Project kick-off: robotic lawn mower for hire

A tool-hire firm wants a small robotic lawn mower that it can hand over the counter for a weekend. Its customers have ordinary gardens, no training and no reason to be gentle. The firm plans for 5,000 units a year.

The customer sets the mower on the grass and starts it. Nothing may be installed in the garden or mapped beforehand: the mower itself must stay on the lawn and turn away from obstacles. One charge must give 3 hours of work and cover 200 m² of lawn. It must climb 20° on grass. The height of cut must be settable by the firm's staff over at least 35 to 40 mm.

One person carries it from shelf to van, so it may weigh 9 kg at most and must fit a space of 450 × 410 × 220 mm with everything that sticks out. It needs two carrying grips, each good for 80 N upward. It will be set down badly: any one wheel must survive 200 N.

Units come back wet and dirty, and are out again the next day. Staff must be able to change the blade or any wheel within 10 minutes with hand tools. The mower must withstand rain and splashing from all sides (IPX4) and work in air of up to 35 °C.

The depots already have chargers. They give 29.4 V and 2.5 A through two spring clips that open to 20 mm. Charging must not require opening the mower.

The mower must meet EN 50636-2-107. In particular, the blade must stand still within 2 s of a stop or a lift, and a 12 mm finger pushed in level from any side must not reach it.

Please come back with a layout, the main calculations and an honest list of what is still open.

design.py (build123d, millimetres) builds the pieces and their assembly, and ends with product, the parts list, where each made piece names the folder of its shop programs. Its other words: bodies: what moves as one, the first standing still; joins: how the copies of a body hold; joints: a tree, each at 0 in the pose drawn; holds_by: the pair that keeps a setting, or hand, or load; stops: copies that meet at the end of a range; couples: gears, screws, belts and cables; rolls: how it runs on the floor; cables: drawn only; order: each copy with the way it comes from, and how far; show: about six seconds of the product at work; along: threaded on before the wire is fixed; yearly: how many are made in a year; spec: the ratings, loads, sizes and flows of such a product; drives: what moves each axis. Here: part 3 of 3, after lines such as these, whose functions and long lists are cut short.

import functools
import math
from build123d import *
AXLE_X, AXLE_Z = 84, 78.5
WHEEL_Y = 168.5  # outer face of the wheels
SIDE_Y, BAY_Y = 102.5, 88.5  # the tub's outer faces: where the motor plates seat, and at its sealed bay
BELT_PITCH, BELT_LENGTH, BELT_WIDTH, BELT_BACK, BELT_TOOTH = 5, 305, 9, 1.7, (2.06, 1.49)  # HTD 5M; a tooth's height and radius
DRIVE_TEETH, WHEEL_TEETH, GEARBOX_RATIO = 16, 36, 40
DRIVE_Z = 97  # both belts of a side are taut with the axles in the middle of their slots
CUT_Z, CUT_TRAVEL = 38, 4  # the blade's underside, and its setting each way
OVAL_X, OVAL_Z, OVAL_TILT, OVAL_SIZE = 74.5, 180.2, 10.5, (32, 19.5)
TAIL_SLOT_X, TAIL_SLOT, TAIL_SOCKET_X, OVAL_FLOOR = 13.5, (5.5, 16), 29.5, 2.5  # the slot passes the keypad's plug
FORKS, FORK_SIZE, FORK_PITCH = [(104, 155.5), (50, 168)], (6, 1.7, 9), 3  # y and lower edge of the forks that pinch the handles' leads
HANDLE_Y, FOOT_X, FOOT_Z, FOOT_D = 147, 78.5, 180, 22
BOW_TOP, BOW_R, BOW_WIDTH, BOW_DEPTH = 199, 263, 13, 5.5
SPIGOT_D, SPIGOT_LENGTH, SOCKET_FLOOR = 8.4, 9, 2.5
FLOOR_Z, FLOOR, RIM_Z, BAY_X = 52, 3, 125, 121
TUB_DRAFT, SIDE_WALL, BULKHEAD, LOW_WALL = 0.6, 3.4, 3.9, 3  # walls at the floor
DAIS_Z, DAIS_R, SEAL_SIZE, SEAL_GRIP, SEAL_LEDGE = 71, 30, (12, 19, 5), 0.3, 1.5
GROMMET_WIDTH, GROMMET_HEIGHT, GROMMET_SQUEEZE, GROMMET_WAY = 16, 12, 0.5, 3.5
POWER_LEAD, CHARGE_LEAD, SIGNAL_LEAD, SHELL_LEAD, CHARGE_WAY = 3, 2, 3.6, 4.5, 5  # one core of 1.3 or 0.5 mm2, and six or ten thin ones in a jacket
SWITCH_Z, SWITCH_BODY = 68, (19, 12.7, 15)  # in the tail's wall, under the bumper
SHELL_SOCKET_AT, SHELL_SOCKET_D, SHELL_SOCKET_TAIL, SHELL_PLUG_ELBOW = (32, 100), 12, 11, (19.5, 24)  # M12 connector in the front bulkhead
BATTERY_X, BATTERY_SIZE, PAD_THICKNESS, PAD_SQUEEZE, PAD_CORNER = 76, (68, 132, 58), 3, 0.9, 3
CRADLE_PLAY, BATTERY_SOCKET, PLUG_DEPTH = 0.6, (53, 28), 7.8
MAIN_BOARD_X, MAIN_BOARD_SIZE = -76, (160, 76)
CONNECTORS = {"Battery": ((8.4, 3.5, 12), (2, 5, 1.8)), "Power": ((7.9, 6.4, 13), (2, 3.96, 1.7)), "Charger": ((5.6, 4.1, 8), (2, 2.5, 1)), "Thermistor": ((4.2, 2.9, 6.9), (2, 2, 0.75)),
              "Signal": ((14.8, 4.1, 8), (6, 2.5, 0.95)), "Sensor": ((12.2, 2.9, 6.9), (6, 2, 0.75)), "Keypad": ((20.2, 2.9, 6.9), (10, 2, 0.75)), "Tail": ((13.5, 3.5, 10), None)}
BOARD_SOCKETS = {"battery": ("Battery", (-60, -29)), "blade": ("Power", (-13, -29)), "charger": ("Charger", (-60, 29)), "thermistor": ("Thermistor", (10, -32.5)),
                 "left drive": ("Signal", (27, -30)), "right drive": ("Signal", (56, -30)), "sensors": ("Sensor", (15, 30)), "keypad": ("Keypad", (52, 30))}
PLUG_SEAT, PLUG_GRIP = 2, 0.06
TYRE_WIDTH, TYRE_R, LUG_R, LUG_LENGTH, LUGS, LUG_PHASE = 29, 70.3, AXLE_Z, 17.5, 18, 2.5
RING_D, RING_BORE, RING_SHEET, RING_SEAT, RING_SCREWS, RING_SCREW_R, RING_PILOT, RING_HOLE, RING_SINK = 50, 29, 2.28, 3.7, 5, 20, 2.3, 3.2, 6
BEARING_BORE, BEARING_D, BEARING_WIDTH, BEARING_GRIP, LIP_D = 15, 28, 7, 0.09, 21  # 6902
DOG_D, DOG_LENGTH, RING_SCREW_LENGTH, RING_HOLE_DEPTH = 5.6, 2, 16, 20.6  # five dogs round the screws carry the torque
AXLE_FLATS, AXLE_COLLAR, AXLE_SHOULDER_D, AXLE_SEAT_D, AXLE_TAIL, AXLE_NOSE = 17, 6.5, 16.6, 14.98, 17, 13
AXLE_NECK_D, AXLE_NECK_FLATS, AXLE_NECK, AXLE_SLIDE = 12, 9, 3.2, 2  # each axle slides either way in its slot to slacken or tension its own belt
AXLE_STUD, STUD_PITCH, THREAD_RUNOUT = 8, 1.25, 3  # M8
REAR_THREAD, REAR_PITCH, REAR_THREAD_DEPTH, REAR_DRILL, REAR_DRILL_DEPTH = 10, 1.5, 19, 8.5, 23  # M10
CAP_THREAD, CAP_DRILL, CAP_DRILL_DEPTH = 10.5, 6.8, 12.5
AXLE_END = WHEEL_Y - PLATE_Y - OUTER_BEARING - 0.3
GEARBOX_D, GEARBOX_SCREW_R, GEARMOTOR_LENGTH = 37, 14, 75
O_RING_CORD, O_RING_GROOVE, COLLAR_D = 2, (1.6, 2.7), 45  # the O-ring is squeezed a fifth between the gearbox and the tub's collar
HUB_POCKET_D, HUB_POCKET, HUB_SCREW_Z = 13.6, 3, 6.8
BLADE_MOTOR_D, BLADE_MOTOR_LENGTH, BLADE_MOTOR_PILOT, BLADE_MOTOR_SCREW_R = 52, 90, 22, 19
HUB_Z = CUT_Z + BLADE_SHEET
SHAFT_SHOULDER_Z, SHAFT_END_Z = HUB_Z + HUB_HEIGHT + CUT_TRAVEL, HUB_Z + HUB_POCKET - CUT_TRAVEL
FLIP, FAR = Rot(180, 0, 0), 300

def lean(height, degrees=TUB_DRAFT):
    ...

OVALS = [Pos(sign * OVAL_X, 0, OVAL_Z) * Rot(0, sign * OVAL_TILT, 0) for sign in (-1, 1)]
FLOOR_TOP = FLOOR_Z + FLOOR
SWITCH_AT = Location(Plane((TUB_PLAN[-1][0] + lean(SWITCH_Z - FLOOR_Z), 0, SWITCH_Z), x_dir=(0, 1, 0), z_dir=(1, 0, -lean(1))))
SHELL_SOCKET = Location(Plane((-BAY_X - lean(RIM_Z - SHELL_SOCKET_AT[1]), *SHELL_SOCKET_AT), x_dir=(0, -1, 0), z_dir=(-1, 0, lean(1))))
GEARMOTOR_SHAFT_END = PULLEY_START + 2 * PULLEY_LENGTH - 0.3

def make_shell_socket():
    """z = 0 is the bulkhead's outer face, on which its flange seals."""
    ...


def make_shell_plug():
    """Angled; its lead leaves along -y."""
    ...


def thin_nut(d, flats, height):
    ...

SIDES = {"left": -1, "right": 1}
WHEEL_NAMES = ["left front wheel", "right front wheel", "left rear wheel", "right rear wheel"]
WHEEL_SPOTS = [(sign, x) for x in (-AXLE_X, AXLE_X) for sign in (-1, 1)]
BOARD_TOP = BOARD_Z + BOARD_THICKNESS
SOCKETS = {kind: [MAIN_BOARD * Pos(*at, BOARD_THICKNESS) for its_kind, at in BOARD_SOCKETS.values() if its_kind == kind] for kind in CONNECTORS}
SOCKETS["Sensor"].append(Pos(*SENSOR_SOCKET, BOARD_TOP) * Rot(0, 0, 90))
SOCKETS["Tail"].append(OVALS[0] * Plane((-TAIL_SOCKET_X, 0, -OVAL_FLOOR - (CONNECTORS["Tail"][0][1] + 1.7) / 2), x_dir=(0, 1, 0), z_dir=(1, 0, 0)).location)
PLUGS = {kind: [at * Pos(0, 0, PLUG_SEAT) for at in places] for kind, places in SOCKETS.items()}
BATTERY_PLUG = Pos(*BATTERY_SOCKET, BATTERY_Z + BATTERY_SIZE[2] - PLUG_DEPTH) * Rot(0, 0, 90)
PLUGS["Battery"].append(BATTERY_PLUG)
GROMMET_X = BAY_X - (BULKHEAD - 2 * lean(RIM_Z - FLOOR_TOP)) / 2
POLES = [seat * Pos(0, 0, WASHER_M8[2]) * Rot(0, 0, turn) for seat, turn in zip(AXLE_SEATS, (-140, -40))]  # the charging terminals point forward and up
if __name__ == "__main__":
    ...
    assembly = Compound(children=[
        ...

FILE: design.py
        SHELL_SOCKET * make_shell_socket(),  # Shell socket-1
        SHELL_SOCKET * Pos(0, 0, 2 * lean(SHELL_SOCKET_AT[1] - 9 - FLOOR_TOP) - BULKHEAD) * FLIP * thin_nut(SHELL_SOCKET_D, 18, 6),  # Shell socket nut-1
        SHELL_SOCKET * make_shell_plug(),  # Shell plug-1
    ])


# ---------------------------------------------------------------- product
def copies(name, *numbers):
    return [f"{name}-{n}" for n in numbers]


def five(name, k):
    return copies(name, *range(RING_SCREWS * k - RING_SCREWS + 1, RING_SCREWS * k + 1))


def four(name, k):
    return copies(name, *range(4 * k - 3, 4 * k + 1))


def put(names, way=None, travel=20):
    return {"put": names, "from": list(way), "travel": travel} if way else {"put": names}


def made(folder, material, finish, **more):
    return {"folder": folder, "material": material, "finish": finish, **more}


def stainless(name):
    return {"bought": name, "finish": "stainless steel"}


def thread(male, d, pitch, start, end):
    return {"male": male, "d": d, "pitch": pitch, "from": list(start), "to": list(end)}


def four_threads(d, pitch, radius, depth):
    return [thread(False, d, pitch, (x, y, 0), (x, y, depth)) for x in (-radius / math.sqrt(2), radius / math.sqrt(2)) for y in (-radius / math.sqrt(2), radius / math.sqrt(2))]


TOP, BOTTOM, FORE, AFT, LEFT, RIGHT = (0, 0, 1), (0, 0, -1), (-1, 0, 0), (1, 0, 0), (0, -1, 0), (0, 1, 0)


def drive_steps(k, name, out, inward):
    """The plate goes on with its axles slid toward the motor. Hubs and belts follow in the open; each axle is then pulled outward, and its nut tightened from above, before the cover goes on."""
    rings = lambda n: [f"Bearing outer ring-{n}", f"Bearing inner ring-{n}"]
    hubs = [step for n in (k, k + 2) for step in (
        {"group": f"{WHEEL_NAMES[n - 1]} hub", "steps": [put([f"Wheel pulley-{n}"]), put(rings(n), out, 12), put([f"Bearing spacer-{n}"], inward, 50), put(rings(n + 4), inward, 16)]}, put([f"@{WHEEL_NAMES[n - 1]} hub"], out, 70))]
    return [{"group": f"{name} drive", "steps": [put([f"Motor plate-{k}"]), put([f"Front axle-{k}", f"Rear axle-{k}"], out, 20), put(copies("Axle washer", k, k + 2), inward, 14), put([f"Charging terminal-{k}"], inward, 14),
                                                 put(copies("Axle nut", k, k + 2), inward, 14), put([f"Gearmotor-{k}", f"Gearmotor shaft-{k}"], inward, 32), put(four("Gearmotor screw, thread lock", k), out, 12), put([f"Gearmotor O-ring-{k}"], inward, 80)]},
            put([f"@{name} drive"], out, 90), put(four("Plate screw", k), out, 20), *hubs,
            put([f"Drive pulley-{k}"], out, 30), put([f"Toothed belt-{k}"], out, 70), put([f"Drive pulley-{k + 2}"], out, 20), put([f"Toothed belt-{k + 2}"], out, 60),
            put([f"Belt washer-{k}"], out, 8), put([f"Drive pulley screw, thread lock-{k}"], out, 10), put([f"Belt cover-{k}"], out, 75), put(copies("Cover screw", 2 * k - 1, 2 * k), out, 50)]


def wheel_steps(k, name, out, inward):
    """A wheel comes off its hub without touching the belt."""
    screws = put(five("Ring screw", k), out, 20)
    fastening = [put([f"Hub ring-{k}"], out, 15), screws, put([f"Hub washer-{k}"], out, 15), put([f"Cap nut-{k}"], out, 12)] if k <= 2 else [screws, put([f"Hub cap-{k - 2}"], out, 10), put([f"Rear axle screw, thread lock-{k - 2}"], out, 22)]
    return [{"group": name, "steps": [put([f"Wheel disc-{k}"]), put([f"Tyre-{k}"], inward, 32)]}, put([f"@{name}"], out, 45), *fastening]


def lead(d, colour, *points):
    """A cable on the frame through points (x, y, z, direction)."""
    return {"d": d, "finish": f"{colour} plastic", "through": [["frame", [x, y, z], list(way)] for x, y, z, way in points]}


def at_plug(name, offset=0):
    """Where a lead enters its plug on the main board, from above."""
    kind, (u, v) = BOARD_SOCKETS[name]
    return (MAIN_BOARD_X - v, u + offset, BOARD_TOP + PLUG_SEAT + CONNECTORS[kind][0][2], BOTTOM)


def on_part(place, point, way):
    """A point of a lead and its way there, both given in a part's own axes."""
    at, ahead = ((place * Pos(*p)).position for p in (point, Vector(point) + Vector(way)))
    return (*at, tuple(ahead - at))


def at_battery(offset):
    return (BATTERY_SOCKET[0], BATTERY_SOCKET[1] + offset, BATTERY_LEAD_Z, TOP)


def in_fork(hand, k):
    y, z = FORKS[k]
    return (-FOOT_X, hand * y, z + 2.2, (0, -hand, 0))


def to_switch(hand, way):
    """Down the rear bay to the left (-1) or right (+1) lead of the main switch; way: +1 toward it, -1 from it."""
    return [(139, hand * GROMMET_WAY, 94, (0, 0, -way)), on_part(SWITCH_AT, (hand * GROMMET_WAY, 0, -SWITCH_BODY[2]), (0, 0, way))][::way]


def through_grommet(sign, y, way):
    """Two points that lead a cable straight through a way of a bulkhead's grommet, along x."""
    return [(sign * GROMMET_X + way[0] * run, y, RIM_Z - GROMMET_HEIGHT / 2, way) for run in (-4, 4)]


def from_pole(k, hand):
    """From a front axle's terminal, forward between the bay and the motor plate, and across the front bay into its grommet."""
    return [on_part(POLES[k], (17.5, 0, 2), (1, 0, 0)), (-114, hand * (SIDE_Y - 4), 94, FORE), (-126.5, hand * 84, 100, (0, -hand, 0.4)), (-126.5, hand * 44, 116, (0, -hand, 0.1)),
            (-135, hand * 14, 119, (0, -hand, 0)), *through_grommet(-1, hand * CHARGE_WAY, AFT)]


BATTERY_LEAD_Z, MOTOR_LEAD_Z = BATTERY_PLUG.position.Z + CONNECTORS["Battery"][0][2], DAIS_Z + BLADE_MOTOR_LENGTH - 12
INNER_STUD = thread(True, AXLE_STUD, STUD_PITCH, (0, 0, -AXLE_TAIL), (0, 0, -AXLE_NECK - THREAD_RUNOUT))
CONNECTOR_NAMES = {"Battery": ("Amass XT30 {}, 2 ways, 15 A", 1.5), "Power": ("JST VH {}, 2 ways, 10 A", 0.7), "Charger": ("JST XH {}, 2 ways, 3 A", 0.3), "Thermistor": ("JST PH {}, 2 ways, 2 A", 0.2),
                   "Signal": ("JST XH {}, 6 ways, 3 A", 0.7), "Sensor": ("JST PH {}, 6 ways, 2 A", 0.4), "Keypad": ("JST PH {}, 10 ways, 2 A", 0.6), "Tail": ("latching in-line {} for a film tail, 8 ways, 1.5 mm pitch", 0.6)}
BOARD_KINDS = [kind for kind in CONNECTORS if kind != "Tail"]
MAIN_SOCKETS = [f"{kind} socket-{n + 1}" for kind in BOARD_KINDS for n in range(sum(its_kind == kind for its_kind, _ in BOARD_SOCKETS.values()))]
GEARMOTOR = f"brushed DC gear motor {GEARBOX_D} mm, 24 V 20 W 3070 rpm, {GEARBOX_RATIO}:1, with sealed output bearing, Hall encoder and suppression capacitors"
BLADE_MOTOR = "brushed DC motor 52 mm, 24 V 75 W 3300 rpm, ball bearings, with suppression capacitors"
BEARING = f"deep groove ball bearing 6902 2RS, {BEARING_BORE} x {BEARING_D} x {BEARING_WIDTH}, sealed"
KEYPAD = "membrane keypad with stop, start and on keys, three lamps and an 8k2 end resistor across the stop key, self-adhesive"
DRIVE_BODIES = {f"{name} drive shaft": [f"Gearmotor shaft-{k}", f"Drive pulley-{k}", f"Drive pulley-{k + 2}", f"Belt washer-{k}", f"Drive pulley screw, thread lock-{k}"] for k, name in enumerate(SIDES, 1)}
WHEEL_BODIES = {name: [f"Wheel disc-{k}", f"Tyre-{k}", f"Wheel pulley-{k}", *five("Ring screw", k), *copies("Bearing outer ring", k, k + 4), f"Hub ring-{k}" if k <= 2 else f"Hub cap-{k - 2}"]
                for k, name in enumerate(WHEEL_NAMES, 1)}

product = {
    "name": "Robotic lawn mower, four-wheel skid steer",
    "yearly": 5000,
    "pieces": {
        "Shell": made("shell", "ASA", "#0b4238 plastic"),
        "Front bumper": made("front_bumper", "PP", "#2c2b30 plastic"),
        "Rear bumper": made("rear_bumper", "PP", "#2c2b30 plastic"),
        "Handle": made("handle", "zinc", "satin nickel"),
        "Chassis tub": made("chassis_tub", "PP-GF30", "black plastic"),
        "Lid": made("lid", "ABS", "dark grey plastic"),
        "Lid gasket": made("lid_gasket", "foam", "light grey foam"),
        "Belt cover": made("belt_cover", "PP", "black plastic"),
        "Wheel disc": made("wheel_disc", "PA6-GF30", "#2e2d33 plastic"),
        "Tyre": made("tyre", "rubber EPDM", "black rubber"),
        "Wheel pulley": made("wheel_pulley", "PA6-GF30", "black plastic"),
        "Hub ring": made("hub_ring", "aluminium 5052-H32", "#e0202e paint"),

        "Hub cap": made("hub_cap", "TPE", "#2e2d33 plastic"),
        "Bearing spacer": made("bearing_spacer", "aluminium 6061-T6", "aluminium"),
        "Front axle": made("front_axle", "stainless steel 303", "stainless steel", threads=[INNER_STUD, thread(True, AXLE_STUD, STUD_PITCH, (0, 0, AXLE_END + THREAD_RUNOUT), (0, 0, AXLE_END + AXLE_NOSE))]),
        "Rear axle": made("rear_axle", "stainless steel 303", "stainless steel", threads=[INNER_STUD, thread(False, REAR_THREAD, REAR_PITCH, (0, 0, AXLE_END), (0, 0, AXLE_END - REAR_THREAD_DEPTH))]),
        "Hub washer": made("hub_washer", "stainless steel 303", "stainless steel"),
        "Cap nut": made("cap_nut", "brass C360", "chrome", threads=[thread(False, AXLE_STUD, STUD_PITCH, (0, 0, 0), (0, 0, CAP_THREAD))]),  # fitted with thread lock
        "Motor plate": made("motor_plate", "aluminium 5052-H32", "black anodised aluminium"),
        "Drive pulley": made("drive_pulley", "sintered steel", "zinc steel"),
        "Blade": made("blade", "stainless steel 420", "stainless steel"),
        "Blade hub": made("blade_hub", "free-cutting steel 11SMnPb30", "zinc steel"),
        "Battery strap": made("battery_strap", "galvanised steel DX51D", "zinc steel"),
        "Battery pad": made("battery_pad", "foam", "black foam"),
        "Grass sensor electrode": made("grass_electrode", "brass C260", "brass"),
        "Probe electrode": made("probe_electrode", "brass C260", "brass"),
        "Main board": made("main_board", "FR4", "green plastic"),
        "Sensor board": made("sensor_board", "FR4", "green plastic"),
        "Gearmotor": {"bought": GEARMOTOR, "finish": "steel", "material": "steel", "grams": 380, "threads": four_threads(3, 0.5, GEARBOX_SCREW_R, -7)},
        "Gearmotor shaft": {"bought": GEARMOTOR, "finish": "steel", "material": "steel", "grams": 18, "threads": [thread(False, 4, 0.7, (0, 0, GEARMOTOR_SHAFT_END), (0, 0, GEARMOTOR_SHAFT_END - 9))]},
        "Blade motor": {"bought": BLADE_MOTOR, "finish": "zinc steel", "material": "steel", "grams": 580, "threads": four_threads(4, 0.7, BLADE_MOTOR_SCREW_R, 8)},
        "Blade motor rotor": {"bought": BLADE_MOTOR, "finish": "steel", "material": "steel", "grams": 330, "threads": [thread(False, 4, 0.7, (0, 0, SHAFT_END_Z - DAIS_Z), (0, 0, SHAFT_END_Z - DAIS_Z + 10))]},
        "Toothed belt": {"bought": f"toothed belt HTD {BELT_LENGTH}-5M-{BELT_WIDTH}", "finish": "black rubber", "material": "rubber CR", "grams": 11},
        "Bearing outer ring": {"bought": BEARING, "finish": "blackened steel", "material": "bearing steel 100Cr6", "grams": 11},
        "Bearing inner ring": {"bought": BEARING, "finish": "steel", "material": "bearing steel 100Cr6", "grams": 5},
        "Shaft seal": {"bought": "radial shaft seal 12 x 19 x 5 NBR", "finish": "black rubber", "material": "rubber NBR", "grams": 2},
        "Gearmotor O-ring": {"bought": f"ORING {GEARBOX_D}x{O_RING_CORD}", "finish": "black rubber", "material": "rubber NBR"},
        "Blade key": {"bought": "parallel key DIN 6885 A 3 x 3 x 14", "finish": "steel", "material": "steel C45", "grams": 0.9},
        "Battery": {"bought": "lithium-ion battery pack 7S3P 25.9 V 6.9 Ah with protection board, 20 A fuse, thermistor lead and XT30 socket", "finish": "blue plastic", "material": "PVC", "grams": 1100},
        "Keypad": {"bought": KEYPAD, "finish": "#d3e8b4 plastic", "material": "PET", "grams": 3},
        "Stop button": {"bought": KEYPAD, "finish": "#e5483f plastic", "material": "PET", "grams": 0.4},
        "Main switch": {"bought": "sealed snap-in rocker switch IP67, 20 A 30 V DC, with bezel gasket and potted leads", "finish": "black plastic", "material": "PA6", "grams": 6},
        "Vent membrane": {"bought": "self-adhesive acoustic vent 19 mm, water-repellent polyester mesh", "finish": "black plastic", "material": "PET", "grams": 0.1},
        **{f"{end} grommet": {"bought": f"split slide-in cable grommet, {ways} mm, EPDM", "finish": "black rubber", "material": "rubber EPDM", "grams": 1.3}
           for end, ways in (("Front", f"1 way of {SIGNAL_LEAD} and 2 of {CHARGE_LEAD}"), ("Rear", f"2 ways of {POWER_LEAD}"))},
        **{f"{kind} {half}": {"bought": name.format(half), "finish": "yellow plastic" if kind == "Battery" else "white plastic", "material": "PA6", "grams": grams} for kind, (name, grams) in CONNECTOR_NAMES.items() for half in ("socket", "plug")},
        "Shell socket": {"bought": "M12 panel socket, 12 ways, IP67, with flange seal and potted lead", "finish": "black plastic", "material": "PA6", "grams": 6, "threads": [thread(True, SHELL_SOCKET_D, 1, (0, 0, -1), (0, 0, -SHELL_SOCKET_TAIL))]},
        "Shell plug": {"bought": "M12 angled plug, 12 ways, IP67, push-pull, moulded on its lead", "finish": "black plastic", "material": "PA6", "grams": 9},
        "Shell socket nut": stainless("ISO4035 M12x1"),
        "Charging terminal": {"bought": "crimp ring terminal M8, tinned copper", "finish": "tin", "material": "copper", "grams": 2},
        "Handle terminal": {"bought": "crimp ring terminal M4, tinned copper", "finish": "tin", "material": "copper", "grams": 1},
        "Belt washer": {"bought": "mudguard washer 4.3 x 30 x 1.5", "finish": "zinc steel", "material": "steel", "grams": 8},
        "Hub stop washer": {"bought": "large washer ISO 7093 M4", "finish": "stainless steel", "material": "stainless steel 304", "grams": 1},
        "Ring screw": {"bought": f"countersunk cross-head screw for plastics 3 x {RING_SCREW_LENGTH}", "finish": "stainless steel", "material": "stainless steel 304", "grams": 0.8, "threads": [thread(True, 3, -1.1, (0, 0, -1.5), (0, 0, -RING_SCREW_LENGTH))]},
        **{name: stainless("TAPPING 4.2x13") for name in ("Bumper screw", "Shell screw", "Handle screw")},
        **{name: stainless("TAPPING 3.5x13") for name in ("Lid screw", "Strap screw", "Board screw")},
        **{name: stainless("TAPPING 4.2x16") for name in ("Plate screw", "Cover screw")},
        "Blade motor washer": {"bought": "NYLON M4", "finish": "white plastic"},  # the nylon washers seal the holes in the dais
        **{name: stainless("ISO7380 M4x8") for name in ("Drive pulley screw, thread lock", "Hub stop screw, thread lock")},
        "Axle washer": stainless("ISO7089 M8"), "Axle nut": stainless("ISO7040 M8"), "Rear axle screw, thread lock": stainless("ISO7380 M10x16"),
        "Gearmotor screw, thread lock": stainless("ISO10642 M3x10"), "Blade motor screw, thread lock": stainless("ISO4762 M4x10"),
        "Blade screw, thread lock": stainless("ISO7380 M4x6"), "Height set screw, thread lock": stainless("ISO4026 M5x6"),  # its lock is a polyamide patch, which bears resetting
    },
    "bodies": {"frame": ["Chassis tub-1"], **WHEEL_BODIES, **DRIVE_BODIES,
               "blade spindle": ["Blade motor rotor-1", "Blade key-1", "Hub stop washer-1", "Hub stop screw, thread lock-1"],
               "cutter": ["Blade hub-1", "Height set screw, thread lock-1", "Blade-1", *four("Blade screw, thread lock", 1)]},
    "joins": [*[[f"Tyre-{k}", f"Wheel disc-{k}", "overmould"] for k in range(1, 5)],  # vulcanised onto the primed rim and its twelve keys
              *[[f"Bearing outer ring-{n}", f"Wheel pulley-{k}", "press"] for k in range(1, 5) for n in (k, k + 4)],
              *[[f"Hub cap-{k}", f"Wheel disc-{k + 2}", "snap"] for k in (1, 2)],
              ["Shaft seal-1", "Chassis tub-1", "press"], ["Lid gasket-1", "Lid-1", "glue"], ["Vent membrane-1", "Lid-1", "glue"], ["Keypad-1", "Shell-1", "glue"], ["Tail socket-1", "Shell-1", "glue"],
              ["Blade key-1", "Blade motor rotor-1", "press"],
              ["Main switch-1", "Chassis tub-1", "snap"],
              *[[name, "Sensor board-1", "solder"] for name in four("Grass sensor electrode", 1) + copies("Probe electrode", 1, 2) + ["Sensor socket-2"]],
              *[[name, "Main board-1", "solder"] for name in MAIN_SOCKETS],
              # The plugs hold by their contacts and their own latches and come out by hand
              *[[f"{kind} plug-{n}", f"{kind} socket-{n}", "press"] for kind, places in SOCKETS.items() for n in range(1, len(places) + 1)],
              ["Battery plug-2", "Battery-1", "press"], ["Shell plug-1", "Shell socket-1", "press"]],
    # Each axle slides 2 either way in its slot to tension its belt, and its nut clamps it to the plate; that setting has no joint
    "joints": [*[{"name": name, "type": "hinge", "on": "frame", "moves": name, "at": [x, sign * (WHEEL_Y - TYRE_WIDTH / 2), AXLE_Z], "axis": list(LEFT)} for name, (sign, x) in zip(WHEEL_NAMES, WHEEL_SPOTS)],
               *[{"name": f"{name} drive shaft", "type": "hinge", "on": "frame", "moves": f"{name} drive shaft", "at": [0, sign * SIDE_Y, DRIVE_Z], "axis": list(LEFT)} for name, sign in SIDES.items()],
               {"name": "blade", "type": "hinge", "on": "frame", "moves": "blade spindle", "at": [0, 0, DAIS_Z], "axis": list(TOP)},
               {"name": "cutting height", "type": "slide", "on": "blade spindle", "moves": "cutter", "at": [0, 0, HUB_Z + HUB_SCREW_Z], "axis": list(TOP), "range": [-CUT_TRAVEL, CUT_TRAVEL], "holds_by": ["Height set screw, thread lock-1", "Blade motor rotor-1"]}],
    "stops": [{"joint": "cutting height", "at": CUT_TRAVEL, "between": ["Blade hub-1", "Blade motor rotor-1"]}, {"joint": "cutting height", "at": -CUT_TRAVEL, "between": ["Blade hub-1", "Hub stop washer-1"]}],
    "couples": [{"follows": "left drive shaft", "drive": "left front wheel", "between": ["Drive pulley-3", "Wheel pulley-1"], "belt": "Toothed belt-3"},
                {"follows": "left rear wheel", "drive": "left drive shaft", "between": ["Wheel pulley-3", "Drive pulley-1"], "belt": "Toothed belt-1"},
                {"follows": "right drive shaft", "drive": "right front wheel", "between": ["Drive pulley-2", "Wheel pulley-2"], "belt": "Toothed belt-2"},
                {"follows": "right rear wheel", "drive": "right drive shaft", "between": ["Wheel pulley-4", "Drive pulley-4"], "belt": "Toothed belt-4"}],
    "rolls": {"along": list(FORE), "wheels": [[name, f"Tyre-{k}"] for k, name in enumerate(WHEEL_NAMES, 1)]},
    # A side's 20 W motor gives 0.06 N m; through 40:1, the belts' 2.25:1 and their losses that is 3.6 N m at 34 rpm. The controller sets the bridges' current limit: 4 N m only to turn on the spot,
    # The gearmotor turns the drive shaft, and that both wheels of its side; their joint torque is listed at the front wheel, which the other two follow
    "drives": [*[{"joint": f"{name} front wheel", "by": [f"Gearmotor-{k}", f"Gearmotor shaft-{k}"], "rated": 2, "peak": 4, "speed": 204} for k, name in enumerate(SIDES, 1)],
               {"joint": "blade", "by": ["Blade motor-1", "Blade motor rotor-1"], "rated": 0.22, "peak": 0.5, "speed": 19800}],
    # Rails: BAT, 25.9 V (29.4 on charge), 2.1 A mean and 11.2 A with all drives at their peak, from the pack's own fuse through the main switch and the board's 15 A fuse.
    # VM, the same volts, 3.3 A, feeds the two wheel bridges through a soft-start MOSFET. 5 V, 0.5 A, comes from a step-down converter, and 3.3 V from that for both boards;
    # BAT and CHG each feed the converter through a diode, so a pack that has cut itself off can be charged. The on key or a charger wakes it, and the controller holds it on or lets it sleep.
    # CHG, 29.4 V, 2.5 A, comes from the two front cap nuts through a 4 A fuse, a MOSFET and a diode; the main switch is on for charging.
    # Each motor plate is at the potential of its side's cap nut, and is fixed to plastic only.
    # The pack's thermistor has a lead of its own: the controller charges from 0 to 45 C only, and rests the blade above 55 C.
    # Left and right gearmotor: one DRV8870 bridge each, 1.65 A at most; a six-core lead carries the winding and the Hall encoder.
    # Blade motor: 7.9 A at its peak, through a 16 A relay and a MOSFET whose shunt reads to 13 A; two 1.3 mm2 leads. The relay closes and opens with the MOSFET off, and carries no bulk capacitor;
    # at rest it shorts the motor through 1 ohm, which stops the blade in 1.7 s. The controller reads the relay's output and VM before each start, and stays off if either is live.
    # Stop button: a loop with an end resistor in the keypad. The key, a broken or shorted core, a loose plug, tilt, or 10 A in the blade clears a latch, which cuts the relay, the blade's MOSFET
    # and VM without the controller; only the start key sets it again. One ten-core lead carries the loop, the keys, the lamps and the handles' touch leads to a sealed plug outside the lid.
    # Grass sensors: six oscillators, a reference oscillator and a multiplexer on the sensor board; one six-core lead. The blade runs only while they feel grass and no hand is on a handle,
    # so lifting the mower stops it. The tilt sensor and the buzzer sit on the main board.
    "cables": [
        lead(POWER_LEAD, "red", at_battery(2), (68, 27, 136, (1, -0.4, 0)), (98, 8, 123, (1, -0.4, -0.4)), *through_grommet(1, GROMMET_WAY, AFT), *to_switch(1, 1)),
        lead(POWER_LEAD, "red", *to_switch(-1, -1), *through_grommet(1, -GROMMET_WAY, FORE), (BATTERY_X, -35, 120, (-1, -1, 0)), (-20, -62, 121, FORE), at_plug("battery", -2)),
        lead(POWER_LEAD, "black", at_battery(-2), (50, 11, 136, (-0.2, -1, 0)), (36, -36, 125, (-0.7, -1, -0.2)), (-20, -58, 121, FORE), at_plug("battery", 2)),
        lead(CHARGE_LEAD, "white", (BATTERY_X - BATTERY_SIZE[0] / 2, 40, 108, FORE), (0, 38, 120, FORE), (-36, 22, 112, (-0.6, -1, -0.8)), at_plug("thermistor")),
        *[lead(POWER_LEAD, colour, (-math.sqrt((BLADE_MOTOR_D / 2) ** 2 - y ** 2), y, MOTOR_LEAD_Z, FORE), at_plug("blade", y / 2)) for colour, y in (("red", -4), ("black", 4))],
        *[lead(SIGNAL_LEAD, "grey", (2 - GEARBOX_D / 2, sign * (SIDE_Y - GEARMOTOR_LENGTH + 4), DRIVE_Z, FORE), *bends, at_plug(f"{name} drive"))
          for (name, sign), bends in zip(SIDES.items(), ([(-34, -14, DRIVE_Z, RIGHT), (-38, 10, DRIVE_Z, (-0.4, 1, 0))], [(-36, 43, DRIVE_Z, (-1, 1.2, 0))]))],
        lead(CHARGE_LEAD, "red", *from_pole(0, -1), (-105, -30, 114, (0, -1, -0.3)), at_plug("charger", -1.25)),
        lead(CHARGE_LEAD, "black", *from_pole(1, 1), (-92, -10, 119, LEFT), (-101, -40, 108, (-0.3, -1, -0.6)), at_plug("charger", 1.25)),
        lead(SIGNAL_LEAD, "grey", on_part(PLUGS["Sensor"][1], (0, 0, CONNECTORS["Sensor"][0][2]), TOP), (-150, 0, 102, (0.4, 0, 1)), *through_grommet(-1, 0, AFT), (-101, 6, 103, (0, 0.5, -1)), at_plug("sensors")),
        lead(SHELL_LEAD, "grey", on_part(SHELL_SOCKET, (0, 0, -SHELL_SOCKET_TAIL), BOTTOM), (-92, 42, 101, (0.3, 1, 0)), at_plug("keypad")),
        lead(SHELL_LEAD, "black", on_part(SOCKETS["Tail"][0], (0, 0, 0), BOTTOM), (-122, 12, 157, (-1, 0.8, -0.9)), (-134, 20, 139, (-0.3, -0.3, -1)), (-141, -4, 127, (0, -1, -0.2)), (-140, -38, 98, BOTTOM),
             (-140, -38, 77, BOTTOM), (-140, -22, 60, RIGHT), (-140, 16, 60, RIGHT), on_part(SHELL_SOCKET, (0, -SHELL_PLUG_ELBOW[1], SHELL_PLUG_ELBOW[0]), RIGHT)),
        lead(0.3, "white", on_part(OVALS[0], (2 - TAIL_SLOT_X, 0, 0), BOTTOM), on_part(PLUGS["Tail"][0], (0, 0, CONNECTORS["Tail"][0][2]), BOTTOM)),
        *[lead(1.5, "white", (-FOOT_X, s * (HANDLE_Y - 14.5), FOOT_Z - SPIGOT_LENGTH - SOCKET_FLOOR - 2, (0, -s, -0.3)), in_fork(s, 0), (-FOOT_X, s * 78, 160, (0, -s, 0.3)), in_fork(s, 1),
               (-98, s * 22, 166, (-1, -s * 0.5, -0.1)), (-110, s * 12, 166, (0, -s, 0.1)), on_part(SOCKETS["Tail"][0], (s * 5, 0, 0), TOP)) for s in (-1, 1)],
    ],
    "order": [
        put(["Chassis tub-1"]),
        *drive_steps(1, "left", LEFT, RIGHT), *drive_steps(2, "right", RIGHT, LEFT),
        put(["Shaft seal-1"], TOP, 70), put(["Blade motor-1", "Blade motor rotor-1"], TOP, 100), put(four("Blade motor washer", 1), BOTTOM, 35), put(four("Blade motor screw, thread lock", 1), BOTTOM, 45),
        *[step for k, (name, (sign, _)) in enumerate(zip(WHEEL_NAMES, WHEEL_SPOTS), 1) for step in wheel_steps(k, name, (0, sign, 0), (0, -sign, 0))],
        {"group": "main board", "steps": [put(["Main board-1"]), put(MAIN_SOCKETS, TOP, 10)]}, put(["@main board"], TOP, 70),
        {"group": "sensor board", "steps": [put(["Sensor board-1"]), put(["Sensor socket-2"], TOP, 10), put(four("Grass sensor electrode", 1) + copies("Probe electrode", 1, 2), BOTTOM, 10)]}, put(["@sensor board"], TOP, 60),
        put(copies("Board screw", *range(1, 9)), TOP, 75), put(["Main switch-1"], (1, 0, -lean(1)), 25), put(["Shell socket-1"], (-1, 0, lean(1)), 20), put(["Shell socket nut-1"], (1, 0, -lean(1)), 12),
        put(["Battery pad-1"], TOP, 80), put(["Battery-1"], TOP, 80), put(["Battery strap-1"], TOP, 70), put(copies("Strap screw", 1, 2), TOP, 75),
        put([f"{kind} plug-{n}" for kind in BOARD_KINDS for n in range(1, len(PLUGS[kind]) + 1)], TOP, 9), put(["Front grommet-1", "Rear grommet-1"], TOP, 20),
        {"group": "lid", "steps": [put(["Lid-1"]), put(["Lid gasket-1"], BOTTOM, 10), put(["Vent membrane-1"], TOP, 10)]}, put(["@lid"], TOP, 50), put(four("Lid screw", 1), TOP, 20),
        put(["Front bumper-1"], TOP, 130), put(["Rear bumper-1"], TOP, 100), put(copies("Bumper screw", *range(1, 9)), TOP, 40),
        {"group": "shell", "steps": [put(["Shell-1"]), put(["Keypad-1", "Stop button-1"], TOP, 12), put(["Tail socket-1"], BOTTOM, 20), put(["Tail plug-1"], (1, 0, lean(1, OVAL_TILT)), 10),
                                     put(copies("Handle", 1, 2), TOP, 20), put(copies("Handle terminal", 1, 2), BOTTOM, 20), put(four("Handle screw", 1), BOTTOM, 20)]},
        # The shell's lead has 190 to spare, and is plugged in last, just before the shell comes down.
        put(["Shell plug-1"], (-1, 0, lean(1)), 12), put(["@shell"], TOP, 110), put(four("Shell screw", 1), BOTTOM, 80),
        put(["Blade key-1"], RIGHT, 6), put(["Blade hub-1"], BOTTOM, 30), put(["Hub stop washer-1"], BOTTOM, 12), put(["Hub stop screw, thread lock-1"], BOTTOM, 15), put(["Height set screw, thread lock-1"], LEFT, 20),
        put(["Blade-1"], BOTTOM, 15), put(four("Blade screw, thread lock", 1), BOTTOM, 12),
    ],
    "show": [{"move": {"cutting height": CUT_TRAVEL}, "seconds": 0.5}, {"move": {"cutting height": -CUT_TRAVEL}, "seconds": 0.5},
             {"move": {"roll": 500, "blade": 3600}, "seconds": 2.5, "steady": True}, {"move": {"roll": 300, "blade": 5400}, "seconds": 1.2, "steady": True}, {"move": {"roll": 600, "blade": 7200}, "seconds": 1.3, "steady": True}],
    "spec": {"grams": 8000, "size": [400, 350, 200], "volts": 25.9, "watts": 55, "run_hours": 3, "rpm": 3300, "use": "outdoor",
             "loads": [{"on": f"Handle-{k}", "newtons": 80, "way": list(TOP), "at": [0, sign * HANDLE_Y, BOW_TOP]} for k, sign in enumerate(SIDES.values(), 1)]},
}
